We need a four-pole Type 1+2 surge protector for 230/400 V, 50 Hz distribution boards, for the panel builders who already buy our terminal blocks. They lose a visit, and often a day, when a storm wears one out and the wiring has to come off to replace it. So an electrician must be able to renew one worn pole by hand, with at most 50 N of force and no wire touched. A worn pole has to take itself off the supply before it overheats, and show that on the front without power. Plan on 100,000 a year at about €25 factory cost, complete. We're a moulding and strip-stamping shop; the toolroom won't build a mould with more than four slides.

Each pole must live with 250 V continuously, take 40 kA (8/20) and 4 kA (10/350), and let through no more than 2 kV. Insulation must stand 6 kV impulse. The site has up to 25 kA fault current behind a 125 A gG fuse. Boards run from -40 to +70 °C. It must be IP20 to the 12 mm test finger, also while a pole is being replaced.

It goes on a 35 mm EN 60715 rail, on and off with a screwdriver. It gets four 18 mm modules, so 72 mm wide, 105 mm long and 75 mm deep at most, and under 550 g. The front comes through a 46 mm panel slot; the back of that panel is 45 mm in front of the rail's face. There are four line connections at one end and two earths at the other, each for stranded copper up to 35 mm² at 3.5 Nm with a size 2 cross-recess driver. They must also take the usual comb busbar: forks 12 x 2 mm with a 6 mm slot, at 17.8 to 18 mm pitch. Some customers will want remote signalling later, so leave an opening for our 13 x 6.3 mm connector at the earth end, closed off on this version.

---

## What the surge and the screwdriver ask for

- **Surge heating.** A 40 kA 8/20 pulse carries about (40,000 A)² x 14 µs = 22,000 A²s. This sizes the thinnest conductors.
- **Long impulse.** 4 kA 10/350 moves about 2 As. At roughly 700 V that is 1.4 kJ in each pole.
- **Clamping.** 3.5 Nm on an M5 screw gives 3.5 / (0.28 x 0.005) = 2.5 kN, or 3.5 kN at low friction (factor 0.2).
- **Insulation.** 6 kV impulse asks for 5.5 mm through air.

## One base, four identical cartridges

| Choice | Taken | Weighed against it | Why that loses |
|---|---|---|---|
| Layout | U-shaped base with four plug-in cartridges | One fixed block | A worn pole means undoing up to six wires |
| | | Four single-pole units | Eight terminals in place of six, and four rail latches; that works against the €25 aim |
| Surge element | One 34 x 34 x 4.5 mm varistor a pole | Two in parallel | 4 x 29 g more makes 586 g; two discs and three 0.5 mm electrodes fill 10.5 of the carrier's 15.5 mm, and the 1.2 mm wall leaves 3.8 mm for a 4.6 mm spring |
| Disconnect | Soldered strip plus a sprung insulating shield | Strip that springs open alone | Its tip lifts 21.9 x sin 5.5° = 2.1 mm, too little to hold off the mains after an arc |
| Screw support | Metal saddle under the head | Head on the plastic housing | 2.5 kN on the 49 mm² under the head is 51 MPa, which PC-ABS won't hold for years |

All poles use the same cartridge, so one set of moulds and dies makes 400,000 a year. That serves the cost aim directly.

The varistor is bought for 275 V AC and 50 kA. It stands on edge, because a cartridge is only 17.8 mm wide.

## Letting go when the varistor wears out

A worn varistor leaks and warms. Its front electrode has an embossed tab that reaches into an opening in the carrier's middle wall. A preform of pure indium, melting at 157 °C, joins the tab to a 0.3 x 9 mm beryllium copper strip. When it melts, the strip springs up and a green lever swings 30°, carrying a 1.2 mm shield over the tab. The lever's flag leaves the window, and the carrier's red roof shows instead. There is no reset.

The trip spring (0.45 mm wire, 12 coils, compressed 8.5 mm) gives about 4 N. At 9.8 mm from the pivot that is 39 N·mm, so the strip holds back only 39 / 19 = 2 N. About 1.8 N is left at the end of the swing to keep the shield shut.

The strip's 2.7 mm² warms by about 32 K in a 40 kA pulse, at 48% of copper's conductivity. Its root is soldered with tin-silver, which stays solid when the fusible joint melts.

A hard short is left to the 125 A fuse. A 4 x 6 mm vent in the bay floor leads arc gas toward the rail, away from the window.

## Terminals that don't lean on plastic

Turning the screw lifts a cage, and the cage's floor presses the wire against a fixed copper tongue. The open cage clears 8.3 x 8.3 mm, enough for the 8.2 mm gauge of 35 mm² stranded wire. It rises 8.1 mm.

The head's force returns through a brass saddle and a 2 mm bronze plate to the same tongue, so the clamping loop is all metal. The saddle is 14.6 mm high, which keeps the tip of a 14 mm screw 0.6 mm off the plate. A screw bearing on its tip would lose the friction under its head and pull the cage harder.

The cage's roof is two laps of 2 mm steel, so five turns of thread engage. Thread shear is 2.5 to 3.5 kN over about 55 mm², or 46 to 64 MPa.

A busbar fork goes between saddle and head. The line end's fork slots are 13.0 mm wide, so four forks at 17.8 mm pitch still enter. The screw well is 7.4 mm and the head 9.5 mm, so the screw is captive.

## Holding the cartridge and the rail

Forked clips grip each 1 mm blade with about 20 N a leaf. With friction of 0.3, four leaves make 24 N of pull. A claw on each sprung grip catches about 0.6 mm in the bay, and pinching both grips frees the cartridge. A reversed one can't plug in, because the blades stand 14.5 and 18 mm off centre; a coding pin refuses other types.

Three fixed hooks take one lip of the rail. An acetal latch takes the other, pushed by 8 N. A plastic spring moulded onto the latch would save a piece, but would relax over years at 70 °C. Pulling the latch 2.7 mm brings its nose 0.6 mm clear of the recess edge.

## Materials and processes

| Pieces | Material | Process | What it asks of the shape |
|---|---|---|---|
| Cover, cartridge shell | PC-ABS V0 | Injection moulding, four slides | Draft; side openings in line with the slides |
| Lower body, blanking panel | PC-ABS V0 | Injection moulding, no slides | A window over each rail hook |
| Carrier, trip lever | PBT-GF30 V0 | Injection moulding | One pull direction |
| Rail latch | Acetal | Injection moulding | Cored from below |
| Line terminals, earth bar, electrodes, blades | Copper ETP, tinned except on the tab's face | Stamping | One thickness a piece |
| Socket clips, disconnect strip | Beryllium copper, tinned except where the strip meets the fusible joint | Blanking and slide forming | Bend radius of two thicknesses |
| Cages | Steel DC01, case-hardened, zinc | Stamping, folding, tapping | Lapped roof |
| Saddles; pressure plates | Brass C260; phosphor bronze; both tinned | Stamping | Saddle bent across the grain, drilled afterwards |
| Potting; its seal | Cast epoxy; silicone foam | Pouring; die cutting | Open chamber |
| Pane, label | PC film | Die cutting | Flat film |
| Latch spring, trip springs | Spring steel | Coiling | Closed ends |

Beryllium copper is dear, so only the clips and strips get it. Bought parts are the M5 x 14 screws (ISO 7045), the varistors and the solder preforms.

## Order of assembly

1. Weld the clips to the terminals and earth bar, and solder on the pressure plates. Add cages, saddles and screws.
2. Load these into the lower body, then the latch and its spring. A thin blade holds the spring while the cover, with the blanking panel in it, snaps on.
3. Solder the electrodes to the varistor, lay it on the seal in the carrier, solder the earth blade to its tail, and pot it.
4. Add the lever, the fusible joint, the line blade with its strip, and the trip spring. Snap on the shell with its pane, and apply the label.
5. Plug in the cartridges and test.

## Check against the brief

| Target | Verdict |
|---|---|
| 72 x 105 x 75 mm | Met as drawn: 72 x 95 x 68 mm, with the latch's loop. The width has nothing to spare, so the cover's moulding tolerance must lie wholly below 72 mm |
| 550 g | Met: 470 g |
| 46 mm slot, panel 45 mm from the rail | Met: 45.4 mm over the grips' ridges; shoulder at 43 mm |
| 35 mm rail, screwdriver release | Met: 35.4 mm recess, 2.7 mm latch travel |
| Opening for the 13 x 6.3 mm connector | Met: the panel closes it, held by a rib at each side, and 21 mm behind the end face are clear. It sits 1.2 mm above the lower body's floor; 3.1 mm lower, the floor would block almost 2 mm of it, and signalling would need a changed lower body |
| Four slides at most | Met: four each for cover and shell, one a side; none for the other pieces |
| One pole renewed by hand, 50 N | To be tested; 24 N estimated for pulling out. Pushing in also spreads the clips and bends both grips, and that force has to be worked out |
| 250 V continuous | Met: disc rated 275 V |
| 40 kA, 4 kA, 2 kV | To be tested; disc rated 50 kA, unit expected to hold 1.5 kV |
| Worn pole disconnects and shows it without power; 25 kA fault | To be tested |
| 6 kV insulation | To be tested |
| IP20 | To be tested, also with a bay empty |
| 35 mm², 3.5 Nm, comb busbar | Missed in part: a wire can slip in under a cage that isn't open, as said under Wiring below; the screws' Z2 recess takes the size 2 driver; the rest to be tested |
| -40 to +70 °C | To be tested; at the hot end the long impulse stays 13 K short of melting the joint, by the sum below |
| €25 | Not costed, which must be done before the moulds are ordered; served by the common cartridge, the slide-free body and the sparing use of beryllium copper |

Weak spots, each open until what it asks for is done:

- **Long impulse in a hot board.** 1.4 kJ into 29 g of ceramic and 8 g of copper (19 J/K) is about 74 K. From 70 °C that reaches 144 °C. A tin-bismuth joint melts at 138 °C, 6 K too low, so a healthy pole might trip. The preform is therefore pure indium, which melts at 157 °C and costs more, on faces of tab and strip left free of tin, which would lower that. Tests have to show that 157 - 144 = 13 K is enough, that so soft a solder holds the sprung strip for years at 70 °C, and that a worn pole still lets go in time.
- **Cage strength.** I estimate that it bears 3.9 kN, against 3.5 kN at low friction. Cages have to be pulled to failure, and made thicker if they yield too soon. Their case-hardening isn't in the model's material yet.
- **Cage pockets.** The screwdriver's torque puts an estimated 35 to 50 MPa into them, and more at sharp corners. That is too near PC-ABS's strength: the corners must be rounded, with the cages' edges to match, and the 1.7 mm sides stiffened.
- **Fork and largest wire together.** Only 3 to 4 mm of thread engage. It has to take 3.5 Nm like this; if it strips, cage, saddle and screw must all get longer.
- **Finger margins.** They are about 1 mm in a line entry and 0.5 mm above a fully undone screw. Moulding tolerances have to be set against them; if these use them up, the metal must sit deeper.
- **Saddles.** Neighbours stand 18 - 13 = 5.0 mm apart in a straight line. The cover's barriers hang 2.8 mm below the saddles' shoulders and are 1.1 mm thick at the tip, so the path round them is over 2 x 2.8 + 1.1 = 6.7 mm, against 5.5 mm. The 6 kV test has to confirm that this is enough.
- **Wiring.** The cage has no apron, so it must be opened before a wire goes in. Otherwise the wire can slip in under the cage and stay loose and live. Each cage needs a moulded apron that rises with it and shuts the entry beneath; its room in the lower body has to be worked out, and it adds six pieces.

## Loose wires: still in the model

The model that follows has no aprons on its cages yet. That holds up its release.

design.py (build123d, millimetres) builds the pieces and their assembly, and ends with product, the parts list, where each made piece names the folder of its shop programs. Its other words: bodies: what moves as one, the first standing still; joins: how the copies of a body hold; joints: a tree, each at 0 in the pose drawn; after: joints that move first; holds_by: the pair that keeps a setting, or hand, or load; flexible: thin and springy; stops: copies that meet at the end of a range; couples: gears, screws, belts and cables; springs: their two ends; order: each copy with the way it comes from, and how far; show: about six seconds of the product at work; stands: false if it is held, hung or bolted down; mounted: what a wall, door or bench holds; comes_out: pulls right out; flexes: a piece that bends as the hinge; bends: pressed aside as the other moves; limbs: a latch, tab or flap that bends as part of its piece; yearly: how many are made in a year; spec: the ratings, loads, sizes and flows of such a product; turn: leaves its place by turning; tools: tool points with their payload. Part 1 of 2:

FILE: design.py
"""Four-pole Type 1+2 surge protector: a DIN-rail base with six cage terminals and four plug-in varistor cartridges."""
from math import radians, sqrt, tan

from build123d import *


DRAFT, SHUT_OFF, EMBOSS_R = 0.55, 3, 0.5
FIT, SLIDE, PLAY, SNAP_SLACK = 0.1, 0.15, 0.2, 0.25  # room a side
LEAN = tan(radians(DRAFT))
PITCH = 18
POLES = [PITCH * (i - 1.5) for i in range(4)]
EARTHS = POLES[2:]

# Cover
WIDTH, LENGTH, SHOULDER, WALL, SIDE_WALL, CORNER_R = 4 * PITCH, 90, 48, 1.4, 1.2, 0.6
BEVEL, HEEL = (4.2, 2), (6, 2.5)
BAY, BAY_FLOOR, BAY_LEAD, SKIRT, NICK, NOTCH = 45.3, 18.5, 0.5, 4, 4.8, 8
SCREW_Y, WELL_D, WELL_WALL, WELL_STEP, FUNNEL = 34.6, 7.4, 1.3, 44.8, 0.7
TERMINALS = [(x, SCREW_Y) for x in POLES] + [(x, -SCREW_Y) for x in EARTHS]
ENTRY_Z, ENTRY_MOUTH, SILL, ENTRY = 15.4, (10, 11), 10.4, (8.3, 8.3)  # passes the 8.2 gauge of 35 mm2 stranded wire, and stops the IEC 61032 finger
FORK_Z, FORK_MOUTH, FORK = 37.2, (12.6, 4), (12.4, 2.2)  # takes a comb fork 12 x 2, so its side funnels are narrow
LINE_FUNNEL, COMB_PLAY = 0.4, 0.6  # line end: the finger stops further out, and four forks at 17.8 go in
ROOF_RIB, ROOF_PITCH = 1.8, 3.8
FIELD, FIELD_Z, WELL_FIELD, SINK = (33, 37), 24.6, 9.8, 0.25
PORT, PORT_X, PORT_Z, PANEL_T, PANEL_FLANGE = (13, 6.3), -26, 13.6, 1.58, 1  # the port clears the lower body's floor
END_SNAP, END_SNAP_X, SIDE_SNAP, SIDE_SNAP_Y, BARB = (2.4, 1.8), 10.5, (5, 2.6), 33.5, 0.7
PEG, PEG_OFF, BARRIER_T = (6, 1.4), 4.7, 1.6

# Between bay and cartridge: guide ribs, blade collars, arc vent and the catches of the grips
RIB_X, RIB_T, RIB_OUT, RIB_H, RIB_LEAD = 5, 1.4, 1.1, 16, (1.5, 3)
COLLAR, COLLAR_TOP, SLOT, SLOT_MOUTH = (11.5, 4.5), 21.7, (8.6, 1.4), (9.2, 2.2)
VENT, VENT_AT = (4, 6), (4.4, 1)
GROOVE_Z, GROOVE_Y = (43.9, 46), 23.55
CLAW_W, CLAW_Y, CLAW_LAND, SQUEEZE = 8, 23.5, 0.5, 1

# Lower body, with the foot for an EN 60715 TH 35 rail
BODY = (69.2, 86.7)
WAY, POCKET_TOP, POCKET_SIDE, POCKET_END, TIE_TOP, BUTTRESS = 8.4, 26, 1.7, 2.8, 23, 7
RAIL_Z, RAIL_HALF, RAIL_SLOT, HOOK, HOOK_W, FOOT_H = 5, 17.7, 1.3, 2, 6, 3
TROUGH, TROUGH_Z, DECK_UNDER, DECK = (65, 53), 6.6, 7.4, 9.2
STEP_Y = TROUGH[1] / 2 + 1.6
GUIDE_T, LIP, LIP_Y = 1.8, (1.4, 4.6, 1.1), (-20.3, -35.5)

# Rail latch
LATCH_W, LATCH_Z, LATCH_T, LATCH_TRAVEL = 11.4, 1.45, 2.8, 2.7
LOOP_TIP, LOOP_W, LOOP_R, LOOP_RIM, LOOP_FLOOR = -50, 6.4, 4.4, 1.2, 0.9
GUIDE_X, RUNNER_X, NOSE, NOSE_RAMP, NOSE_LAND, NOSE_FLAT = LATCH_W / 2 + SLIDE, (3.1, 4.3), 2.1, 2.3, 0.4, 0.8
STOP, STOP_NOTCH, STOP_Y, STOP_TIP = (5.6, 2.6), (6.8, 3.8), -22.7, 2.9
LATCH_SPRING = dict(wire=0.45, outer=3, active_coils=14, free_length=18.5, fitted_length=14)
LATCH_SPRING_Z = LATCH_Z + LATCH_T + LATCH_SPRING["outer"] / 2
END_INSIDE = -LENGTH / 2 + WALL + DECK_UNDER * LEAN

# Ledges under the lower body as (x, y, top, size): the fixed rail hooks, each between two poles' barriers, and the latch's lips
LEDGES = [(x, RAIL_HALF - HOOK / 2, RAIL_Z - RAIL_SLOT, (HOOK_W, HOOK, FOOT_H - RAIL_SLOT)) for x in (-PITCH, 0, PITCH)]
LEDGES += [(side * (GUIDE_X + FIT - LIP[0] / 2), y, LATCH_Z - PLAY, LIP) for y in LIP_Y for side in (-1, 1)]

# Terminals: the rated 3.5 Nm sends about 2.5 kN through head, saddle, pressure plate, tongue, wire, cage and thread
BAR_T, BAR_W, LINE_FOOT, EARTH_FOOT, BAR_EDGE, RISER_Y, TIP_Y = 1.2, 7.5, 10.5, 14, 23.5, 25.7, 40.8
TONGUE_Z = SILL + ENTRY[1]  # level with the entry's roof
TONGUE_TOP = TONGUE_Z + BAR_T
SERRATION, SERRATIONS = (5.5, 0.8, 0.2), [SCREW_Y + 2.7 * i for i in (-1, 0, 1)]
BACKING, BACKING_T, BACKING_R = (BAR_W, 2 * (TIP_Y - SCREW_Y)), 2, 1
CAGE_T, CAGE_R, CAGE_L, CAGE_H, CAGE_LAP, LAP_GAP = 2, 1, 8, 18.2, 3.45, 0.08
CAGE_W, CAGE_Z = ENTRY[0] + 2 * CAGE_T, SILL - CAGE_T  # open, its floor is level with the entry's sill
SIDE, ROOF = (CAGE_W - CAGE_T) / 2, CAGE_H - CAGE_T / 2
UNDER_ROOF = ROOF - CAGE_T - LAP_GAP
CAGE_PATH = [(CAGE_LAP, UNDER_ROOF), (-SIDE, UNDER_ROOF), (-SIDE, CAGE_T / 2), (SIDE, CAGE_T / 2), (SIDE, ROOF), (-SIDE, ROOF)]
CAGE_SHUT = 0.2  # the gap that is left when the cage's round corners meet the tongue
CAGE_TRAVEL = ENTRY[1] - CAGE_SHUT
THREAD, LEAD, SCREW_L, HEAD_D, HEAD_H, HEAD_R = 5, 0.8, 14, 9.5, 3.7, 2.2  # ISO 7045 M5 x 14
SADDLE_Z, TIP_GAP = TONGUE_TOP + BACKING_T, 0.6  # even the longest screw bears by its head, and its tip stays off the pressure plate
HEAD_Z = SADDLE_Z + TIP_GAP + SCREW_L
SADDLE_T, SADDLE_R, SADDLE_W, SADDLE_SPAN, SADDLE_HOLE, SADDLE_H = 1.5, 1.2, 13, 10.5, 5.3, HEAD_Z - SADDLE_Z
SADDLE_FOOT = (WAY - PLAY, POCKET_TOP + PLAY - SADDLE_Z)
SADDLE_PATH = [(-SADDLE_SPAN / 2, 0), (-SADDLE_SPAN / 2, SADDLE_H - SADDLE_T / 2),
               (SADDLE_SPAN / 2, SADDLE_H - SADDLE_T / 2), (SADDLE_SPAN / 2, 0)]
RECESS, RECESS_DEPTH, RECESS_TURN = [(0, 5, 1.8, 1), (45, 4, 0.8, 0.3)], 2.8, -25  # ISO 4757 Z2 wings and ticks: angle, across, at the floor, wide
BACKED_OFF, FREE_LIFT = 1.3, 4.2  # the head's lift as delivered, and where it meets the well: by then the screw has left the cage's thread
WELL_END = HEAD_Z + FREE_LIFT + HEAD_H - HEAD_R + sqrt(HEAD_R**2 - (WELL_D / 2 + PLAY - HEAD_D / 2 + HEAD_R) ** 2)
CONTACT_W, CLIP_T, CLIP_R, CLIP_GAP = 8, 0.5, 1, 3.4
CLIP_LEG = [(3.9, 0.25), (0.36, 5.7), (1.16, 7.9)]  # drawn free: each leaf stands 0.25 into the blade, and presses with about 20 N
CLIP_PATH = [(-y, z) for y, z in CLIP_LEG[::-1]] + CLIP_LEG
CLIP_FORK = [CLIP_LEG[0], tuple((a + b) / 2 for a, b in zip(*CLIP_LEG[:2]))]  # the leaves fork half way up
CLIP_ROOT = [(-y, z) for y, z in CLIP_FORK[::-1]] + CLIP_FORK

SHELL, ROOM, TOP, CEILING, NOSE_R = (17.8, 45), (15.8, 42.8), 66.2, 65, 2
PAD, PAD_UNDER, PAD_RIM, PAD_SLOPE, PAD_R, CEILING_END = 67.8, 66.4, 0.7, 45, 1, -11
LABEL_Y, LABEL_W, LABEL_R, LABEL_T, LABEL_Z = (-13.6, 22.4), (13.8, 15.6), 2.2, 0.3, 67.7
WINDOW, WINDOW_Y = (9.4, 2.3), 16.8
PANE, PANE_T, PANE_SEAT = (12, 5), 0.4, 0.1
SLIT_X, SLIT_W, SLIT_Z, GRIP_W, GRIP_TOP = 7.1, 1.4, (42, 61.2), 16, 63.8
DIMPLE_L, DIMPLE_R, DIMPLE_PITCH, DIMPLE_Z, DIMPLE_H, GRIP_SINK = 2.2, 0.5, (3.3, 2.1), 56.2, 0.3, 0.1
HATCH, HATCH_Y, HATCH_PITCH, HATCH_ANGLE, HATCH_GROOVE = (9.4, 2.6), -17.5, 0.9, 26, (0.6, 0.3)
GATE_WELL, GATE_Y, GATE_Z = (0.3, 3, 1.4), -16, 65.6

# Carrier, blades and varistor
WEB, HALF, CARRIER_TOP, GALLERY = 1.2, 7.75, 62.4, (20, 24.5)
END_WALL, RELIEF_Z = 1.1, (27, 61)
ARCH_Y, ARCH_Z = 12, (COLLAR_TOP + PLAY, COLLAR_TOP + PLAY + END_WALL)  # the floor steps up over the bay's collars
CATCH, CATCH_Z = (5, 2.5), 23.5
KEY, KEY_Y = (3, 5, 7), -6
LINE_Y, EARTH_Y = 14.5, -18  # the line blade stands 7 mm through air from the grip
BLADE_T, BLADE_TIP, BLADE_TOE, STEM_W, SPUR_X, SPUR_Z, BLADE_GUIDES = 1, 9.5, -6, 5, 7.65, (28, 32), (26.5, 36.5)
SOCKETS = [(x, y) for y in (LINE_Y, EARTH_Y) for x in POLES]
DISC, DISC_T, DISC_Y, DISC_Z, POT_LEVEL = 34, 4.5, 1.4, 43.5, -6.8
PLATE, PLATE_T, PLATE_R = 30, 0.5, 2
TAB, TAB_Y, TAB_Z, TAB_H = (5, 8), -5.5, 42.5, 0.9
TAB_WINDOW = [side + 2 * (TAB_H + PLAY) for side in TAB]
BACK_X, TAIL_Y = -DISC_T - 1.5 * PLATE_T, EARTH_Y + (BLADE_T + PLATE_T) / 2
TAIL_PATH = [(BACK_X, DISC_Y + PLATE / 2), (BACK_X, TAIL_Y), (WEB + STEM_W, TAIL_Y)]
SEAL, SEAL_Y, SEAL_T, SEAL_SEAT, SEAL_SLIT = (19.4, 16), -8.7, 0.5, 0.3, (0.4, 8.9)
SEAL_PLACE = Pos(SEAL_SEAT - SEAL_T, 0, TAB_Z) * Plane.YZ.location

# Thermal disconnect
STRIP_T, STRIP_W, STRIP_R, STRIP_RISE, RAMP, STRIP_LIFT = 0.3, 9, 0.6, 1.7, 35, 5.5
ROOT_Y = LINE_Y - (BLADE_T + STRIP_T) / 2
FOOT_X, KNEE_Y, RAMP_RUN = WEB + STRIP_T / 2, TAB_Y + TAB[0] / 2 + 0.5, 1 / tan(radians(RAMP))
STRIP_PATH = [(FOOT_X, TAB_Y - TAB[0] / 2), (FOOT_X, KNEE_Y), (FOOT_X + STRIP_RISE, KNEE_Y + STRIP_RISE * RAMP_RUN),
              (FOOT_X + STRIP_RISE, ROOT_Y), (WEB + STEM_W, ROOT_Y)]
TOE_Z, BLADE_TOP = (ARCH_Z[1] + FIT, GALLERY[1] - FIT), TAB_Z + STRIP_W / 2
BLADE = [(1 - CONTACT_W / 2, BLADE_TIP), (CONTACT_W / 2 - 1, BLADE_TIP), (CONTACT_W / 2, BLADE_TIP + 1), (CONTACT_W / 2, TOE_Z[0]),
         (SPUR_X, SPUR_Z[0]), (SPUR_X, SPUR_Z[1]), (WEB + STEM_W, SPUR_Z[1] + 2), (WEB + STEM_W, BLADE_TOP), (WEB, BLADE_TOP), (WEB, TOE_Z[1]),
         (BLADE_TOE, TOE_Z[1]), (BLADE_TOE, TOE_Z[0]), (-CONTACT_W / 2, TOE_Z[0]), (-CONTACT_W / 2, BLADE_TIP + 1)]
PIVOT_Y, PIVOT_Z, PIVOT_D, HUB_D, POST_X, SWING = 6.5, 23.5, 3, 6, 7.4, 30
LEVER_X, LEVER_T, LAND, SHIELD_Z, SHIELD_BACK, SHIELD_STOP = WEB + FIT, 1.2, 0.5, (36, 55), 12.4, (23, 28)
SHIELD_Y = KNEE_Y + STRIP_T / 2 * tan(radians(RAMP / 2)) + (LEVER_X - WEB + LAND) * RAMP_RUN
FLAG_R, FLAG_T, FLAG_Y, FLAG_X = 42.6, 1.1, (14.9, 19.1), 5.5
CRANK_R, CRANK_Y, CRANK_END = 37, 18.2, -8.5  # the flag's arm is cranked round the carrier's roof
TRIP_SPRING = dict(wire=0.45, outer=4.6, active_coils=12, free_length=18, fitted_length=9.5)
SPRING_X, SPRING_Z, SEAT_Y, SEAT_W, CHEEKS = 4.85, 33.3, LINE_Y - BLADE_T / 2 - PLAY - WEB, 5.6, (1.5, 3)
PUSH_Y = SEAT_Y - TRIP_SPRING["fitted_length"]


def span(u0, u1, v0, v1, mode=Mode.ADD):
    """A rectangle in the current sketch, from edge to edge."""
    with Locations(((u0 + u1) / 2, (v0 + v1) / 2)):
        Rectangle(abs(u1 - u0), abs(v1 - v0), mode=mode)


def outline(points, mode=Mode.ADD):
    """A polygon in the current sketch."""
    area = sum(a[0] * b[1] - a[1] * b[0] for a, b in zip(points, points[1:] + points[:1]))
    Polygon(*(points if area > 0 else points[::-1]), align=None, mode=mode)


def both_sides(half):
    return half + [(-u, v) for u, v in half[::-1]]


def outward():
    """Each terminal's place across the base, turned so that its wire comes from +y."""
    return [Location((x, 0, 0), 0 if y > 0 else 180) for x, y in TERMINALS]


def bent(path, thickness, radius, width, plane):
    """A strip along its centre line, with that inner radius at each bend."""
    with BuildPart() as strip:
        with BuildSketch(plane):
            with BuildLine():
                FilletPolyline(*path, radius=radius + thickness / 2)
            trace(line_width=thickness)
        extrude(amount=width / 2, both=True)
    return strip.part


def barbs(plane, face, z, window):
    """Two opposite snap barbs for windows of that size: a ramp above, a square catch below."""
    with BuildPart() as pair:
        with BuildSketch(plane):
            outline([(face - PLAY, z), (face + BARB, z), (face + BARB, z + 0.4), (face - PLAY, z + window[1] - PLAY)])
            mirror(about=Plane.YZ)
        extrude(amount=window[0] / 2 - PLAY, both=True)
    return pair.part


def cover_profile(inset):
    y, top, bay = LENGTH / 2, SHOULDER - inset, BAY / 2 + inset
    return both_sides([(y, 0), (y, top - BEVEL[1]), (y - BEVEL[0], top), (bay + (SHOULDER - BAY_FLOOR) * LEAN, top), (bay, BAY_FLOOR - inset)])


def cover_room():
    with BuildPart() as room:
        with BuildSketch():
            Rectangle(WIDTH - 2 * SIDE_WALL, LENGTH - 2 * WALL)
        extrude(amount=SHOULDER, taper=DRAFT)
        with BuildSketch(Plane.YZ):
            outline(cover_profile(WALL))
        extrude(amount=WIDTH / 2, both=True, mode=Mode.INTERSECT)
        fillet(room.edges().filter_by_position(Axis.Z, BAY_FLOOR, SHOULDER), 0.4)
    return room.part


def catch_grooves():
    """The grips' claws catch in these. Side cores form them, so they run out on the cover's sides"""
    with BuildPart() as grooves:
        with BuildSketch(Plane.YZ):
            span(GROOVE_Y - 3, GROOVE_Y, *GROOVE_Z)
            span(3 - GROOVE_Y, -GROOVE_Y, *GROOVE_Z)
        extrude(amount=WIDTH / 2, both=True, taper=-DRAFT)
    return grooves.part


def entries():
    """Funnelled wire entries and fork slots."""
    with BuildPart() as openings:
        for x, y in TERMINALS:
            wall, funnel, wider = (LENGTH / 2, LINE_FUNNEL, COMB_PLAY) if y > 0 else (SINK - LENGTH / 2, FUNNEL, 0)
            for z, mouth, sill, throat, extra in (ENTRY_Z, ENTRY_MOUTH, SILL, ENTRY, 0), (FORK_Z, FORK_MOUTH, HEAD_Z, FORK, wider):
                for depth, middle, (w, h) in (0, z, mouth), (funnel, sill + throat[1] / 2, throat), (abs(wall) - TIP_Y, sill + throat[1] / 2, throat):
                    with BuildSketch(Plane((x, wall, middle), (1, 0, 0), (0, -y, 0)).offset(depth)):
                        Rectangle(w + extra, h)
                loft(ruled=True)
    return openings.part


def make_cover():
    front, inside = Plane.XZ.offset(LENGTH / 2), WIDTH / 2 - SIDE_WALL
    with BuildPart() as cover:
        with BuildSketch(Plane.YZ):
            outline(cover_profile(0))
        extrude(amount=WIDTH / 2, both=True)
        fillet([e for e in cover.edges().filter_by(Axis.Z) if abs(e.center().Y) > SCREW_Y], CORNER_R)
        chamfer(cover.edges().filter_by(Axis.X).group_by(Axis.Z)[-1].sort_by(Axis.Y)[1:3], BAY_LEAD)
        add(cover_room(), mode=Mode.SUBTRACT)
        with BuildSketch(Plane.YZ):  # heels and rail notch
            outline([(LENGTH / 2 - HEEL[0], 0), (LENGTH / 2, 0), (LENGTH / 2, HEEL[1])])
            mirror(about=Plane.YZ)
            RectangleRounded(2 * RAIL_HALF, 2 * NOTCH, 1)
        extrude(amount=WIDTH / 2, both=True, mode=Mode.SUBTRACT)
        with BuildSketch(Plane.XZ):  # lower edge of the end walls, nicked for the latch and under the snap windows
            span(0, inside, 0, SKIRT)
            span(0, GUIDE_X + 0.7, 0, NICK)
            span(END_SNAP_X - END_SNAP[0] / 2 - PLAY, END_SNAP_X + END_SNAP[0] / 2 + PLAY, 0, NICK)
            mirror(about=Plane.YZ)
        extrude(amount=LENGTH, both=True, mode=Mode.SUBTRACT)
        with BuildPart():
            with BuildSketch(Plane.XY.offset(SHOULDER)):  # barriers between the poles
                with GridLocations(PITCH, 0, 3, 1):
                    span(-BARRIER_T / 2, BARRIER_T / 2, BAY / 2, LENGTH / 2 - PLAY)
            extrude(amount=TIE_TOP + 2 * PLAY - SHOULDER, taper=DRAFT)
            with BuildSketch(Plane.XY.offset(SHOULDER)):  # ribs that roof each entry as far as its tongue
                with Locations(outward()), GridLocations(ROOF_PITCH, 0, 2, 1):
                    span(-ROOF_RIB / 2, ROOF_RIB / 2, TIP_Y + FIT, LENGTH / 2 - PLAY)
            extrude(amount=TONGUE_Z - SHOULDER, taper=DRAFT)
            with BuildSketch(Plane.XY.offset(SHOULDER)):  # backs of the catch grooves
                with GridLocations(0, 2 * GROOVE_Y + WALL, 1, 2):
                    Rectangle(WIDTH - SIDE_WALL, WALL)
            extrude(amount=GROOVE_Z[0] - WALL - SHOULDER, taper=DRAFT)
            with BuildSketch(Plane.YZ):
                outline(cover_profile(WALL / 2))
            extrude(amount=WIDTH / 2, both=True, mode=Mode.INTERSECT)
        add(catch_grooves(), mode=Mode.SUBTRACT)
        with BuildSketch(Plane.XY.offset(SHOULDER - WALL)):  # screw wells
            with Locations(TERMINALS):
                Circle(WELL_D / 2 + WELL_WALL)
        extrude(amount=WELL_END - SHOULDER + WALL, taper=DRAFT)
        with BuildPart(mode=Mode.PRIVATE) as well:
            r = WELL_D / 2
            with BuildSketch(Plane.XZ):
                outline([(0, WELL_END), (r + PLAY, WELL_END), (r + 0.1, WELL_STEP), (r, WELL_STEP),
                         (r + 0.1, SHOULDER - 0.5), (r + 0.5, SHOULDER), (0, SHOULDER)])
            revolve()
        with Locations(TERMINALS):
            add(well.part, mode=Mode.SUBTRACT)
        with BuildSketch(Plane.XY.offset(SHOULDER)):  # sunk field round the earth screws
            with Locations((PITCH, -SCREW_Y)):
                SlotCenterToCenter(PITCH, WELL_FIELD)
        extrude(amount=-SINK, mode=Mode.SUBTRACT)
        with BuildSketch(front):  # sunk field round the earth entries, relief under the signal port
            with Locations((PITCH, FIELD_Z)):
                RectangleRounded(*FIELD, 3)
            with Locations((PORT_X, SKIRT)):
                Trapezoid(PORT[0] + 4, PORT_Z - PORT[1] / 2 - SKIRT, 72, align=(Align.CENTER, Align.MIN))
        extrude(amount=-SINK, mode=Mode.SUBTRACT)
        add(entries(), mode=Mode.SUBTRACT)
        with BuildSketch(front):  # signal port
            with Locations((PORT_X, PORT_Z)):
                Rectangle(*PORT)
        extrude(amount=-2 * WALL, mode=Mode.SUBTRACT)
        for plane, apart, z, size in (Plane.XZ, END_SNAP_X, DECK_UNDER, END_SNAP), (Plane.YZ, SIDE_SNAP_Y, RAIL_Z, SIDE_SNAP):
            with BuildSketch(plane):  # snap windows
                with Locations((-apart, z - SNAP_SLACK), (apart, z - SNAP_SLACK)):
                    Rectangle(*size, align=(Align.CENTER, Align.MIN))
            extrude(amount=LENGTH, both=True, mode=Mode.SUBTRACT)
        with BuildPart() as ribs:  # two pointed guide ribs at each end of a cartridge
            with BuildSketch(Plane.XY.offset(BAY_FLOOR)):
                with GridLocations(PITCH, BAY, 4, 2), GridLocations(2 * RIB_X, 0, 2, 1):
                    Rectangle(RIB_T, 2 * RIB_OUT)
            extrude(amount=RIB_H, taper=DRAFT)
            extrude(ribs.faces().group_by(Axis.Z)[-1], amount=1, taper=15)
        with BuildSketch(Plane.XY.offset(BAY_FLOOR)):  # collars keep a finger in an empty bay 5.5 from the clips
            with Locations(SOCKETS):
                Rectangle(*COLLAR)
        extrude(amount=COLLAR_TOP - BAY_FLOOR, taper=DRAFT)
        with BuildPart(mode=Mode.PRIVATE) as slot:
            for z, size in (BAY_FLOOR - WALL, SLOT), (COLLAR_TOP, SLOT_MOUTH):
                with BuildSketch(Plane.XY.offset(z)):
                    Rectangle(*size)
            loft(ruled=True)
        with Locations(SOCKETS):
            add(slot.part, mode=Mode.SUBTRACT)
        with BuildSketch(Plane.XY.offset(BAY_FLOOR)):  # coding holes, and vents that lead arc gas through the base to the rail
            with Locations([(x, KEY_Y) for x in POLES]):
                Rectangle(KEY[0] + 4 * PLAY, KEY[1] + 4 * PLAY)
            with Locations([(x + VENT_AT[0], VENT_AT[1]) for x in POLES]):
                Rectangle(*VENT)
        extrude(amount=-WALL, mode=Mode.SUBTRACT)
        with BuildSketch(Plane.XY.offset(BAY_FLOOR - WALL)):  # pegs that keep the terminals down
            with Locations([(x, y) for x in POLES for y in (LINE_Y + PEG_OFF, EARTH_Y - PEG_OFF)]):
                Rectangle(*PEG)
        extrude(amount=TROUGH_Z + BAR_T + PLAY - BAY_FLOOR + WALL, taper=DRAFT)
        with BuildSketch(Plane.XY.offset(BAY_FLOOR - WALL)):  # post that stops the latch
            with Locations((0, STOP_Y)):
                Rectangle(*STOP)
        extrude(amount=STOP_TIP - BAY_FLOOR + WALL, taper=DRAFT)
    return cover.part


def blocks(poles, half, y0, y1, top, draft=DRAFT):
    """A drafted block on the lower body at each of those poles."""
    with BuildPart() as row:
        with BuildSketch(Plane.XY.offset(RAIL_Z)):
            with Locations([(x, 0) for x in poles]):
                span(-half, half, y0, y1)
        extrude(amount=top - RAIL_Z, taper=draft)
    return row.part


def pockets(poles):
    """A row of pockets, tied into one block, that takes the screwdriver's torque and push"""
    x, y = CAGE_W / 2 + FIT, CAGE_L / 2 + SLIDE
    with BuildPart() as walls:
        add(blocks(poles, WAY / 2 + POCKET_END, BAY / 2 + WALL + PLAY, BODY[1] / 2, POCKET_TOP))
        add(blocks(poles, x + POCKET_SIDE, SCREW_Y - y - POCKET_END, SCREW_Y + y + POCKET_END, POCKET_TOP))
        add(blocks(poles, WAY / 2, 0, LENGTH / 2, POCKET_TOP, -DRAFT), mode=Mode.SUBTRACT)
        add(blocks(poles, x, SCREW_Y - y, SCREW_Y + y, POCKET_TOP, -DRAFT), mode=Mode.SUBTRACT)
        add(blocks([0], BODY[0] / 2, 0, LENGTH / 2, SHOULDER), mode=Mode.INTERSECT)
        with BuildSketch(Plane.XY.offset(RAIL_Z)):  # ties
            with Locations([(pole + PITCH / 2, SCREW_Y) for pole in poles[:-1]]), GridLocations(0, 2 * y + POCKET_END, 1, 2):
                Rectangle(PITCH - 2 * x - POCKET_SIDE, POCKET_SIDE)
        extrude(amount=TIE_TOP - RAIL_Z, taper=DRAFT)
    return walls.part


def ledge_windows():
    """The mould reaches each ledge through a window in the floor."""
    with BuildPart() as windows:
        for x, y, top, size in LEDGES:
            for z in top, DECK:
                with BuildSketch(Plane((x, y, z))):
                    Rectangle(*[side + 2 * (z - top) * tan(radians(SHUT_OFF)) for side in size[:2]])
            loft(ruled=True)
    return windows.part


def make_body():
    with BuildPart() as body:
        with BuildSketch(Plane.XY.offset(RAIL_Z)):
            Rectangle(*BODY)
        extrude(amount=DECK - RAIL_Z, taper=DRAFT)
        with BuildSketch(Plane.XY.offset(TROUGH_Z)):
            Rectangle(*TROUGH)  # its ends stand behind the terminals' risers, and keep them from sliding outward
        extrude(amount=DECK, mode=Mode.SUBTRACT)
        add([pockets(POLES), pockets(EARTHS).mirror(Plane.XZ)])
        with BuildPart():  # barriers round the line clips
            add(blocks(POLES, WAY / 2 + WALL, LINE_FOOT - PLAY - WALL, RISER_Y, BAY_FLOOR - WALL))
            add(blocks(POLES, WAY / 2, LINE_FOOT - PLAY, SCREW_Y, BAY_FLOOR, -DRAFT), mode=Mode.SUBTRACT)
        with BuildSketch(Plane.XY.offset(RAIL_Z)):  # buttresses of the one pocket side that the cover doesn't back
            with Locations((EARTHS[0] - CAGE_W / 2 - WALL, -SCREW_Y)), GridLocations(0, CAGE_L + POCKET_END, 1, 2):
                span(-BUTTRESS, 0, -POCKET_SIDE / 2, POCKET_SIDE / 2)
        extrude(amount=TIE_TOP - RAIL_Z, taper=DRAFT)
        with BuildSketch(Plane.XY.offset(DECK_UNDER)):  # cored under the decks
            span(-TROUGH[0] / 2, TROUGH[0] / 2, STEP_Y, LENGTH / 2)
            mirror(about=Plane.XZ)
        extrude(amount=-DECK_UNDER, mode=Mode.SUBTRACT)
        with BuildSketch(Plane.XY.offset(CAGE_Z)):  # seats of the open cages
            with Locations(TERMINALS):
                Rectangle(CAGE_W - CAGE_R, CAGE_L + 2 * SLIDE)
        extrude(amount=DECK - CAGE_Z, mode=Mode.SUBTRACT)
        with BuildSketch(Plane.XY.offset(RAIL_Z)):  # this hole backs the cover's stop post
            with Locations((0, STOP_Y)):
                Rectangle(STOP[0] + PLAY, STOP[1] + PLAY)
        extrude(amount=TROUGH_Z - RAIL_Z, mode=Mode.SUBTRACT)
        with BuildSketch(Plane.XY.offset(DECK - PLAY)):  # sills of the wire entries
            with Locations(outward()):
                span(-ENTRY_MOUTH[0] / 2, ENTRY_MOUTH[0] / 2, SCREW_Y + CAGE_L / 2 + 2 * PLAY, BODY[1] / 2 - 0.1)
        extrude(amount=SILL - DECK + PLAY)
        with BuildSketch(Plane.XY.offset(TROUGH_Z)):  # rib along the earth bar
            span(POLES[0], POLES[-1], PLAY - EARTH_FOOT, PLAY + WEB - EARTH_FOOT)
        extrude(amount=DECK - TROUGH_Z)
        with BuildPart() as ribs:  # behind the blanking panel's flange, one at each side of the port, pointed to lead the panel in
            with BuildSketch(Plane.XY.offset(DECK - PLAY)):
                with Locations((PORT_X, PANEL_T + PANEL_FLANGE + FIT + WEB - LENGTH / 2)), GridLocations(PORT[0] + 2 * PANEL_FLANGE, 0, 2, 1):
                    Rectangle(2 * (PANEL_FLANGE - PLAY), 2 * WEB)
            extrude(amount=5, taper=DRAFT)
            extrude(ribs.faces().group_by(Axis.Z)[-1], amount=1.5, taper=15)
        with BuildSketch(Plane.XY.offset(RAIL_Z)):  # edges of the rail recess
            span(-TROUGH[0] / 2, TROUGH[0] / 2, RAIL_HALF, RAIL_HALF + WALL)
            mirror(about=Plane.XZ)
            span(-GUIDE_X - 0.5, GUIDE_X + 0.5, -LENGTH / 2, 0, Mode.SUBTRACT)
        extrude(amount=-FOOT_H)
        with BuildPart():  # latch guides
            with BuildSketch(Plane.XY.offset(DECK_UNDER)):
                span(GUIDE_X, GUIDE_X + GUIDE_T, PLAY - BODY[1] / 2, -RAIL_HALF - PLAY)
                mirror(about=Plane.YZ)
            extrude(amount=LATCH_Z - PLAY - LIP[2] - DECK_UNDER, taper=DRAFT)
            with BuildSketch(Plane.XY.offset(TROUGH_Z)):
                Rectangle(*TROUGH)
            extrude(amount=DECK, mode=Mode.SUBTRACT)
        for x, y, top, size in LEDGES:
            with Locations((x, y, top - size[2] / 2)):
                Box(*size)
        add(ledge_windows(), mode=Mode.SUBTRACT)
        with BuildSketch(Plane.XY.offset(RAIL_Z)):  # gate pad, in the cover's rail notch
            span(BODY[0] / 2 - WALL, BODY[0] / 2 + BARB, -WALL, WALL)
        extrude(amount=WALL)
        for side in -1, 1:
            add(barbs(Plane.YZ.offset(side * END_SNAP_X), BODY[1] / 2, DECK_UNDER, END_SNAP))
            add(barbs(Plane.XZ.offset(side * SIDE_SNAP_Y), BODY[0] / 2, RAIL_Z, SIDE_SNAP))
    return body.part


def make_panel():
    """Stands along z, which points into the base."""
    with BuildPart() as panel:
        with BuildSketch():
            Rectangle(PORT[0] - PLAY, PORT[1] - PLAY)
        extrude(amount=PANEL_T)
        with BuildSketch(Plane.XY.offset(PANEL_T)):  # flange behind the end wall
            span(-PORT[0] / 2 - PANEL_FLANGE, PORT[0] / 2 + PANEL_FLANGE, -PORT[1] / 2 - PANEL_FLANGE, PORT_Z - DECK - PLAY)
        extrude(amount=PANEL_FLANGE)
    return panel.part


def make_latch():
    top, nose, seat = LATCH_Z + LATCH_T, NOSE - RAIL_HALF, END_INSIDE + LATCH_SPRING["fitted_length"]
    channel = LATCH_SPRING["outer"] / 2 + PLAY
    with BuildPart() as latch:
        with BuildSketch(Plane.XY.offset(LATCH_Z)) as plan:
            outline(both_sides([(LATCH_W / 2, nose), (LATCH_W / 2, END_INSIDE), (LOOP_W / 2, LOOP_TIP)]))
            fillet(plan.vertices().group_by(Axis.Y)[0], LOOP_R)
        extrude(amount=LATCH_T)
        with BuildSketch(Plane.XY.offset(top)):  # the loop takes a screwdriver's tip
            add(plan.sketch_local)
            offset(amount=-LOOP_RIM)
            span(-LATCH_W, LATCH_W, END_INSIDE + 1.5, 0, Mode.SUBTRACT)
        extrude(amount=LOOP_FLOOR - LATCH_T, mode=Mode.SUBTRACT)
        with BuildSketch(Plane.XY.offset(top)):  # runners
            span(*RUNNER_X, END_INSIDE + LATCH_TRAVEL + 1, nose)
            mirror(about=Plane.YZ)
        extrude(amount=RAIL_Z - FIT - top)
        with BuildSketch(Plane.YZ):  # the nose has a lead-in below, a flat behind the rail's lip, and a slope that the spring wedges against it
            lip = RAIL_Z - RAIL_SLOT
            outline([(nose, RAIL_Z), (nose, lip), (nose - NOSE_FLAT, lip), (nose - NOSE_FLAT - RAIL_SLOT, RAIL_Z)])
            outline([(nose, lip - NOSE_LAND), (nose, LATCH_Z), (nose - NOSE_RAMP, LATCH_Z)])
        extrude(amount=LATCH_W, both=True, mode=Mode.SUBTRACT)
        with BuildSketch(Plane.XY.offset(top)):  # spring box, which rests against the body's step
            span(-channel - WEB, channel + WEB, END_INSIDE + LATCH_TRAVEL + 0.7, -STEP_Y)
            span(-channel, channel, END_INSIDE, seat, Mode.SUBTRACT)
        extrude(amount=LATCH_SPRING["outer"])
        with BuildSketch(Plane.XY.offset(top)):  # the cover's post stands in this pocket and ends the pull
            post = STOP[1] / 2 - (BAY_FLOOR - WALL - top) * LEAN
            span(-STOP[0] / 2 - PLAY, STOP[0] / 2 + PLAY, STOP_Y - post - 0.6, STOP_Y + post + LATCH_TRAVEL)
        extrude(amount=STOP_TIP - 2 * SLIDE - top, mode=Mode.SUBTRACT)
        with BuildSketch(Plane.XY.offset(LATCH_Z)):  # cored from below
            span(2 - LATCH_W / 2, LATCH_W / 2 - 2, END_INSIDE + 3, STOP_Y - STOP[1] - 1)
        extrude(amount=LATCH_T - WALL, mode=Mode.SUBTRACT)
    return latch.part


def make_spring(wire, outer, fitted_length, **_):
    with BuildPart() as spring:
        with BuildSketch():
            Circle(outer / 2)
            Circle(outer / 2 - wire, mode=Mode.SUBTRACT)
        extrude(amount=fitted_length)
    return spring.part


def bar_path(foot):
    low, high = TROUGH_Z + BAR_T / 2, TONGUE_Z + BAR_T / 2
    return [(foot, low), (RISER_Y, low), (RISER_Y, high), (TIP_Y, high)]


def make_line_terminal(foot=LINE_FOOT):
    with BuildPart() as terminal:
        add(bent(bar_path(foot), BAR_T, BAR_T, BAR_W, Plane.YZ))
        with Locations([(0, y, TONGUE_Z + SERRATION[2] / 2) for y in SERRATIONS]):  # coined grooves bite the wire
            Box(*SERRATION, mode=Mode.SUBTRACT)
    return terminal.part


def make_earth_bar():
    """Drawn toward +y like a line terminal, and fitted half a turn round."""
    with BuildPart() as bar:
        with BuildSketch(Plane.XY.offset(TROUGH_Z)):
            span(POLES[0] - CONTACT_W / 2, POLES[-1] + CONTACT_W / 2, EARTH_FOOT, BAR_EDGE)
            with Locations((0, -STOP_Y)):
                Rectangle(*STOP_NOTCH, mode=Mode.SUBTRACT)
        extrude(amount=BAR_T)
        add([Pos(-x) * make_line_terminal(EARTH_FOOT) for x in EARTHS])
    return bar.part


def make_clip():
    """Each leaf is two fingers; a 3 mm welding electrode comes straight down between them onto the base."""
    finger = (CONTACT_W - CLIP_GAP) / 2
    with BuildPart() as clip:
        add(bent(CLIP_ROOT, CLIP_T, CLIP_R, CLIP_GAP, Plane.YZ))
        for side in -1, 1:
            add(bent(CLIP_PATH, CLIP_T, CLIP_R, finger, Plane.YZ.offset(side * (CLIP_GAP + finger) / 2)))
    return clip.part


def make_cage():
    with BuildPart() as cage:
        add(bent(CAGE_PATH, CAGE_T, CAGE_R, CAGE_L, Plane.XZ))
        with Locations((0, 0, CAGE_H)):  # tapped through both laps of the roof: five turns, 0.8 diameters
            Hole(THREAD / 2, 3 * CAGE_T)
    return cage.part


def make_pressure_plate():
    """Backs the soft tongue between the saddle's legs."""
    with BuildPart() as backing:
        with BuildSketch():
            RectangleRounded(*BACKING, BACKING_R)
        extrude(amount=BACKING_T)
    return backing.part


def make_saddle():
    """Carries the head's force, and the current of a comb fork under it, down onto the pressure plate at both ends of the cage."""
    with BuildPart() as saddle:
        add(bent(SADDLE_PATH, SADDLE_T, SADDLE_R, SADDLE_W, Plane.YZ))
        with BuildSketch(Plane.XZ):  # its feet are keyed in the wire way, and its shoulders stand over the pocket
            span(SADDLE_FOOT[0] / 2, SADDLE_W, 0, SADDLE_FOOT[1])
            mirror(about=Plane.YZ)
        extrude(amount=SADDLE_SPAN, both=True, mode=Mode.SUBTRACT)
        Hole(SADDLE_HOLE / 2)
    return saddle.part


def make_screw():
    with BuildPart() as screw:
        Cylinder(HEAD_D / 2, HEAD_H, align=(Align.CENTER, Align.CENTER, Align.MIN))
        Cylinder(THREAD / 2, SCREW_L, align=(Align.CENTER, Align.CENTER, Align.MAX))
        fillet(screw.edges().sort_by(Axis.Z)[-1], HEAD_R)
        chamfer(screw.edges().sort_by(Axis.Z)[0], 0.6)
        for angle, across, floor, width in RECESS:
            for turn in angle, angle + 90:
                with BuildSketch(Plane.XZ.rotated((0, 0, turn))):
                    outline(both_sides([(floor / 2, HEAD_H - RECESS_DEPTH), (across / 2, HEAD_H)]))
                extrude(amount=width / 2, both=True, mode=Mode.SUBTRACT)
    return screw.part


def label_shape():
    with BuildSketch() as shape:
        outline(both_sides([(w / 2, y) for w, y in zip(LABEL_W, LABEL_Y)]))
        fillet(shape.vertices().group_by(Axis.Y)[0], LABEL_R)
    return shape.sketch


def shell_room():
    with BuildPart() as room:
        with BuildSketch(Plane.XY.offset(BAY_FLOOR)):
            Rectangle(*ROOM)
        extrude(amount=PAD_UNDER - BAY_FLOOR, taper=DRAFT)
        with BuildSketch(Plane.XY.offset(CEILING)):
            span(-PITCH, PITCH, -SHELL[1], CEILING_END)
        extrude(amount=PAD - CEILING, mode=Mode.SUBTRACT)
        with BuildSketch(Plane.XY.offset(PAD_UNDER)):  # the pane lies inside, where gas presses it onto its seat
            with Locations((0, WINDOW_Y)):
                RectangleRounded(PANE[0] + PLAY, PANE[1] + PLAY, 1)
        extrude(amount=PANE_SEAT)
    return room.part


def make_shell():
    with BuildPart() as shell:
        with BuildSketch(Plane.YZ) as side:
            span(-SHELL[1] / 2, SHELL[1] / 2, BAY_FLOOR, TOP)
            fillet(side.vertices().group_by(Axis.Y)[-1].sort_by(Axis.X)[0], NOSE_R)
        extrude(amount=SHELL[0] / 2, both=True)
        with BuildSketch(Plane.XY.offset(TOP)):  # raised pad under the label
            add(label_shape())
            offset(amount=PAD_RIM + (PAD - TOP) * tan(radians(PAD_SLOPE)), kind=Kind.INTERSECTION)
        extrude(amount=PAD - TOP, taper=PAD_SLOPE)
        fillet(shell.edges().group_by(Axis.Z)[-1], PAD_R)
        with BuildSketch():
            RectangleRounded(*SHELL, CORNER_R)
        extrude(amount=PAD + 1, mode=Mode.INTERSECT)
        add(shell_room(), mode=Mode.SUBTRACT)
        with BuildSketch(Plane.XY.offset(LABEL_Z)):
            add(label_shape())
            offset(amount=0.1, kind=Kind.INTERSECTION)
        extrude(amount=LABEL_T, mode=Mode.SUBTRACT)
        with BuildSketch(Plane.XY.offset(LABEL_Z)):
            with Locations((0, WINDOW_Y)):
                SlotOverall(*WINDOW)
        extrude(amount=CEILING - LABEL_Z, mode=Mode.SUBTRACT)
        with Locations((SHELL[0] / 2, GATE_Y, GATE_Z)):  # the gate is sunk, clear of the next cartridge
            Box(*GATE_WELL, align=(Align.MAX, Align.CENTER, Align.MAX), mode=Mode.SUBTRACT)
        with BuildPart(mode=Mode.SUBTRACT):  # hatched field
            field = Plane((0, HATCH_Y, TOP))
            with BuildSketch(field):
                with GridLocations(HATCH_PITCH, 0, 11, 1):
                    Rectangle(HATCH_GROOVE[0], 2 * HATCH[1], rotation=-HATCH_ANGLE)
            extrude(amount=-HATCH_GROOVE[1], taper=30)
            with BuildSketch(field):
                Trapezoid(*HATCH, 90 - HATCH_ANGLE, rotation=180)
            extrude(amount=-1, mode=Mode.INTERSECT)
        for way in -1, 1:  # dimpled grips between two slits
            end = Plane((0, way * (SHELL[1] / 2 - GRIP_SINK), 0), (-way, 0, 0), (0, way, 0))
            with BuildSketch(end):
                span(-GRIP_W / 2, GRIP_W / 2, SLIT_Z[0] - PLAY, GRIP_TOP)
            extrude(amount=1, mode=Mode.SUBTRACT)
            with Locations(end), Locations((0, DIMPLE_Z, DIMPLE_H - DIMPLE_R)), GridLocations(*DIMPLE_PITCH, 4, 7):
                Cylinder(DIMPLE_R, DIMPLE_L, rotation=(0, 90, 0))  # half-round ridges; their ends are flat
            with BuildSketch(end):
                with Locations((-SLIT_X, sum(SLIT_Z) / 2), (SLIT_X, sum(SLIT_Z) / 2)):
                    RectangleRounded(SLIT_W, SLIT_Z[1] - SLIT_Z[0], 0.4)
                with Locations((0, CATCH_Z - SNAP_SLACK)):  # snap window
                    Rectangle(*CATCH, align=(Align.CENTER, Align.MIN))
                span(-SLIT_X, SLIT_X, SLIT_Z[0], SLIT_Z[0] + SLIT_W)  # frees the grip's lower end
                half = RIB_T / 2 + SLIDE
                with Locations((-RIB_X, BAY_FLOOR), (RIB_X, BAY_FLOOR)):  # flared slots for the bay's ribs
                    outline(both_sides([(half + RIB_LEAD[0], 0), (half, RIB_LEAD[1]), (half - RIB_H * LEAN, RIB_H + 1.5)]))
            extrude(amount=1.6, both=True, mode=Mode.SUBTRACT)
        with BuildSketch(Plane.YZ):  # claws latch in the bay, and let go when the grips are pinched
            face, top = SHELL[1] / 2 - GRIP_SINK, GROOVE_Z[1] - PLAY
            outline([(face, SLIT_Z[0] + SLIT_W), (CLAW_Y, top - CLAW_LAND), (CLAW_Y, top), (face, top)])
            mirror(about=Plane.YZ)
        extrude(amount=CLAW_W / 2, both=True)
    return shell.part


def make_label():
    with BuildPart() as label:
        with BuildSketch():
            add(label_shape())
            with Locations((0, WINDOW_Y)):
                SlotOverall(*WINDOW, mode=Mode.SUBTRACT)
        extrude(amount=LABEL_T)
    return label.part


def make_pane():
    with BuildPart() as pane:
        with BuildSketch():
            RectangleRounded(*PANE, 1)
        extrude(amount=PANE_T)
    return pane.part


def carrier_band(z0, z1, inset):
    """The carrier's side view between two heights; it narrows with the shell's draft."""
    return both_sides([(ROOM[1] / 2 - 0.1 - inset - (z - BAY_FLOOR) * LEAN, z) for z in (z0, z1)])


def chamber():
    with BuildPart() as room:
        with BuildSketch(Plane.YZ.offset(-HALF)):
            outline(carrier_band(GALLERY[1] + WEB, CARRIER_TOP - WEB, SQUEEZE + END_WALL))
        extrude(amount=HALF, taper=DRAFT)
    return room.part


def seal_seat():
    with BuildPart() as seat:
        with BuildSketch(Plane.YZ):
            with Locations((SEAL_Y, TAB_Z)):
                RectangleRounded(SEAL[0] + PLAY, SEAL[1] + PLAY, 1)
        extrude(amount=SEAL_SEAT)
    return seat.part


def arches(y, z):
    """Takes both lower corners off the current sketch of the carrier."""
    for way in -1, 1:
        span(way * y, way * SHELL[1], 0, z, Mode.SUBTRACT)


def blade_slots():
    with BuildPart() as slots:
        with BuildSketch(Plane.XY.offset(ARCH_Z[0])):
            for y in LINE_Y, EARTH_Y:
                tight, wide = BLADE_T / 2 + FIT, BLADE_T / 2 + FIT + (HALF + CONTACT_W / 2) * LEAN
                outline([(-CONTACT_W / 2 - FIT, y - tight), (HALF, y - wide), (HALF, y + wide), (-CONTACT_W / 2 - FIT, y + tight)])
        extrude(amount=END_WALL + PLAY)
    return slots.part


def spring_seat(face, way):
    """A U in the current sketch that cups one end of the trip spring and opens along way."""
    for side, cheek in zip((-1, 1), CHEEKS):
        span(face - way * WEB, face + way * cheek, SPRING_Z, SPRING_Z + side * (SEAT_W / 2 + WEB))
    span(face, face + way * max(CHEEKS), SPRING_Z - SEAT_W / 2, SPRING_Z + SEAT_W / 2, Mode.SUBTRACT)


def make_carrier():
    face, guide, end = Plane.YZ.offset(WEB), BLADE_T / 2 + FIT, SQUEEZE + END_WALL
    with BuildPart() as carrier:
        with BuildSketch(Plane.YZ):  # its red roof screens the window from the arc, and fills it once the flag has gone
            outline(carrier_band(BAY_FLOOR, RELIEF_Z[0], 0))
            outline(carrier_band(*RELIEF_Z, SQUEEZE))  # room for the pinched grips
            outline(carrier_band(RELIEF_Z[1], PAD_UNDER, 0))
            outline(carrier_band(CARRIER_TOP, PAD, WEB), Mode.SUBTRACT)
            span(-SHELL[1], 0, CEILING, PAD, Mode.SUBTRACT)
            arches(ARCH_Y, ARCH_Z[0])
        extrude(amount=HALF, both=True, taper=DRAFT)
        with BuildSketch(Plane.XZ):
            outline(both_sides([(HALF, BAY_FLOOR), (HALF - (PAD - BAY_FLOOR) * LEAN, PAD)]))
        extrude(amount=SHELL[1], both=True, mode=Mode.INTERSECT)
        add(chamber(), mode=Mode.SUBTRACT)
        for x, depth, top in (-HALF, HALF, GALLERY[1]), (HALF, WEB - HALF, CARRIER_TOP - WEB):  # gallery, and room of the disconnect
            with BuildSketch(Plane.YZ.offset(x)):
                outline(carrier_band(GALLERY[0], top, end))
                arches(ARCH_Y - WEB, ARCH_Z[1])
            extrude(amount=depth, taper=DRAFT, mode=Mode.SUBTRACT)
        with BuildSketch(Plane.YZ.offset(HALF)):  # way of the flag's arm past the roof
            span(CRANK_END, CRANK_Y + 3 * PLAY, CARRIER_TOP - 2 * WEB, CEILING)
        extrude(amount=FLAG_X - 2 * PLAY - HALF, mode=Mode.SUBTRACT)
        with BuildSketch(Plane.YZ.offset(HALF)):  # arc vent, over the one in the bay's floor
            span(VENT_AT[1] - VENT[1] / 2, VENT_AT[1] + VENT[1] / 2, BAY_FLOOR - 1, GALLERY[0] + 1)
        extrude(amount=VENT_AT[0] - VENT[0] / 2 - HALF, taper=DRAFT, mode=Mode.SUBTRACT)
        add(seal_seat(), mode=Mode.SUBTRACT)
        with BuildSketch(face):  # openings for the tab, the tail and the blades' toes
            with Locations((TAB_Y, TAB_Z)):
                Rectangle(*TAB_WINDOW)
            with Locations((TAIL_Y, TAB_Z)):
                Rectangle(PLATE_T + PLAY, STRIP_W + PLAY)
            for y in LINE_Y, EARTH_Y:
                span(y - BLADE_T, y + BLADE_T, TOE_Z[0], TOE_Z[1] + 0.02)
        extrude(amount=-WEB, mode=Mode.SUBTRACT)
        add(blade_slots(), mode=Mode.SUBTRACT)
        with BuildSketch(face):  # pivot and spring seat
            with Locations((PIVOT_Y, PIVOT_Z)):
                Circle(PIVOT_D / 2)
            spring_seat(SEAT_Y, -1)
        extrude(amount=POST_X - WEB, taper=DRAFT)
        with BuildSketch(face):  # the tripped shield's edge stops here
            with Locations(Location((PIVOT_Y, PIVOT_Z, 0), SWING)):
                span(SHIELD_Y - PIVOT_Y - WEB, SHIELD_Y - PIVOT_Y, *SHIELD_STOP)
        extrude(amount=2.8)
        with BuildSketch(face):  # blade guides
            with Locations([(y, z) for y in (LINE_Y, EARTH_Y) for z in BLADE_GUIDES]):
                Rectangle(2 * guide + 2, 1)
                Rectangle(2 * guide, 1, mode=Mode.SUBTRACT)
        extrude(amount=2.8)
        with Locations((0, KEY_Y, BAY_FLOOR + PLAY)):  # coding pin: it stops a wrong cartridge before the blades touch the clips
            Box(*KEY, align=(Align.CENTER, Align.CENTER, Align.MAX))
        add(barbs(Plane.YZ, ROOM[1] / 2 - PLAY, CATCH_Z, CATCH))
    return carrier.part


def make_blade():
    """Its toe lies in the carrier's gallery and takes the force of plugging both ways; the shell bears on its spur and keeps it in."""
    with BuildPart() as blade:
        with BuildSketch(Plane.XZ):
            outline(BLADE)
        extrude(amount=BLADE_T / 2, both=True)
    return blade.part


def plate(size, x0, x1):
    with BuildPart() as square:
        with BuildSketch(Plane.YZ.offset(x0)):
            with Locations((DISC_Y, DISC_Z)):
                RectangleRounded(size, size, PLATE_R)
        extrude(amount=x1 - x0)
    return square.part


def make_varistor():
    return plate(DISC, -PLATE_T - DISC_T, -PLATE_T)


def make_tab_electrode():
    with BuildPart() as tab:  # embossed; it reaches through the carrier's wall
        with BuildSketch(Plane.YZ.shift_origin((0, TAB_Y, TAB_Z))):
            RectangleRounded(TAB[0] + 2 * TAB_H, TAB[1] + 2 * TAB_H, TAB_H + EMBOSS_R)
        extrude(amount=TAB_H, taper=45)
    with BuildPart() as electrode:
        add([plate(PLATE, -PLATE_T, 0), tab.part])
        add(Pos(-PLATE_T) * tab.part, mode=Mode.SUBTRACT)
    return electrode.part


def make_tail_electrode():
    with BuildPart() as electrode:
        add(plate(PLATE, BACK_X - PLATE_T / 2, BACK_X + PLATE_T / 2))
        add(bent(TAIL_PATH, PLATE_T, PLATE_T, STRIP_W, Plane.XY.offset(TAB_Z)))
    return electrode.part

def make_seal():
    """Shuts the openings round tab and tail, so that no resin runs into the disconnect's room."""
    with BuildPart() as seal:
        with BuildSketch():
            with Locations((SEAL_Y, 0)):
                RectangleRounded(*SEAL, 1)
            for y, size in (TAB_Y, TAB_WINDOW), (TAIL_Y, SEAL_SLIT):
                with Locations((y, 0)):
                    Rectangle(*size, mode=Mode.SUBTRACT)
        extrude(amount=SEAL_T)
    return seal.part


def make_potting():
    with BuildPart() as potting:
        add(chamber())
        split(bisect_by=Plane.YZ.offset(POT_LEVEL))
        add([make_varistor(), plate(PLATE, -PLATE_T, 0), make_tail_electrode(), SEAL_PLACE * make_seal()], mode=Mode.SUBTRACT)
    return potting.part


def make_fusible_joint():
    with BuildPart() as solder:
        Box(WEB - TAB_H, *TAB, align=(Align.MIN, Align.CENTER, Align.CENTER))
    return solder.part


def make_strip():
    """Drawn as soldered down. Its root is bent STRIP_LIFT further, so it springs clear of the shield by itself."""
    return bent(STRIP_PATH, STRIP_T, STRIP_R, STRIP_W, Plane.XY)


def make_lever():
    back, near = PIVOT_Y + HUB_D / 2 - PLAY, FLAG_Y[0]
    face = Plane.YZ.offset(LEVER_X + LEVER_T)
    with BuildPart() as lever:
        with BuildSketch(face):  # stem, shield and arm
            outline([(2 * PIVOT_Y - back, PIVOT_Z), (back, PIVOT_Z), (back, SHIELD_Z[0] + 2), (SHIELD_BACK, TAB_Z),
                     (SHIELD_BACK, SHIELD_Z[1] - 4), (CRANK_Y, SHIELD_Z[1]), (CRANK_Y, CARRIER_TOP), (near, CARRIER_TOP),
                     (near, SHIELD_Z[1] + 3), (back, SHIELD_Z[1]), (SHIELD_Y, SHIELD_Z[1]), (SHIELD_Y, SHIELD_Z[0])])
            with Locations((PIVOT_Y, PIVOT_Z)):
                Circle(CRANK_R - LEVER_T / 2, mode=Mode.INTERSECT)
                Circle(HUB_D / 2)
        extrude(amount=-LEVER_T)
        with BuildSketch(Plane.XY.offset(PIVOT_Z)):  # wedge edge
            outline([(LEVER_X + LAND, SHIELD_Y), (LEVER_X + LEVER_T, SHIELD_Y), (LEVER_X + LEVER_T, SHIELD_Y + (LEVER_T - LAND) * RAMP_RUN)])
        extrude(amount=FLAG_R, mode=Mode.SUBTRACT)
        with BuildSketch(face):  # hub and spring seat
            with Locations((PIVOT_Y, PIVOT_Z)):
                Circle(HUB_D / 2)
            spring_seat(PUSH_Y, 1)
        extrude(amount=POST_X - LEVER_X - LEVER_T + 0.1, taper=DRAFT)
        for inner, outer, far, length, taper in ((CRANK_R - LEVER_T, CRANK_R, CRANK_Y, LEVER_X - FLAG_X, 0),  # crank, riser and flag
                                                 (CRANK_R - LEVER_T, FLAG_R, CRANK_Y, LEVER_T, 0),
                                                 (FLAG_R - FLAG_T, FLAG_R, FLAG_Y[1], -2 * FLAG_X, DRAFT)):
            with BuildSketch(Plane.YZ.offset(FLAG_X)):
                with Locations((PIVOT_Y, PIVOT_Z)):
                    Circle(outer)
                    Circle(inner, mode=Mode.SUBTRACT)
                span(near, far, SHIELD_Z[1], PAD, Mode.INTERSECT)
            extrude(amount=length, taper=taper)
        with BuildSketch(Plane.YZ.offset(HALF)):
            with Locations((PIVOT_Y, PIVOT_Z)):
                Circle(PIVOT_D / 2 + PLAY)
        extrude(amount=-HALF, taper=DRAFT, mode=Mode.SUBTRACT)
    return lever.part
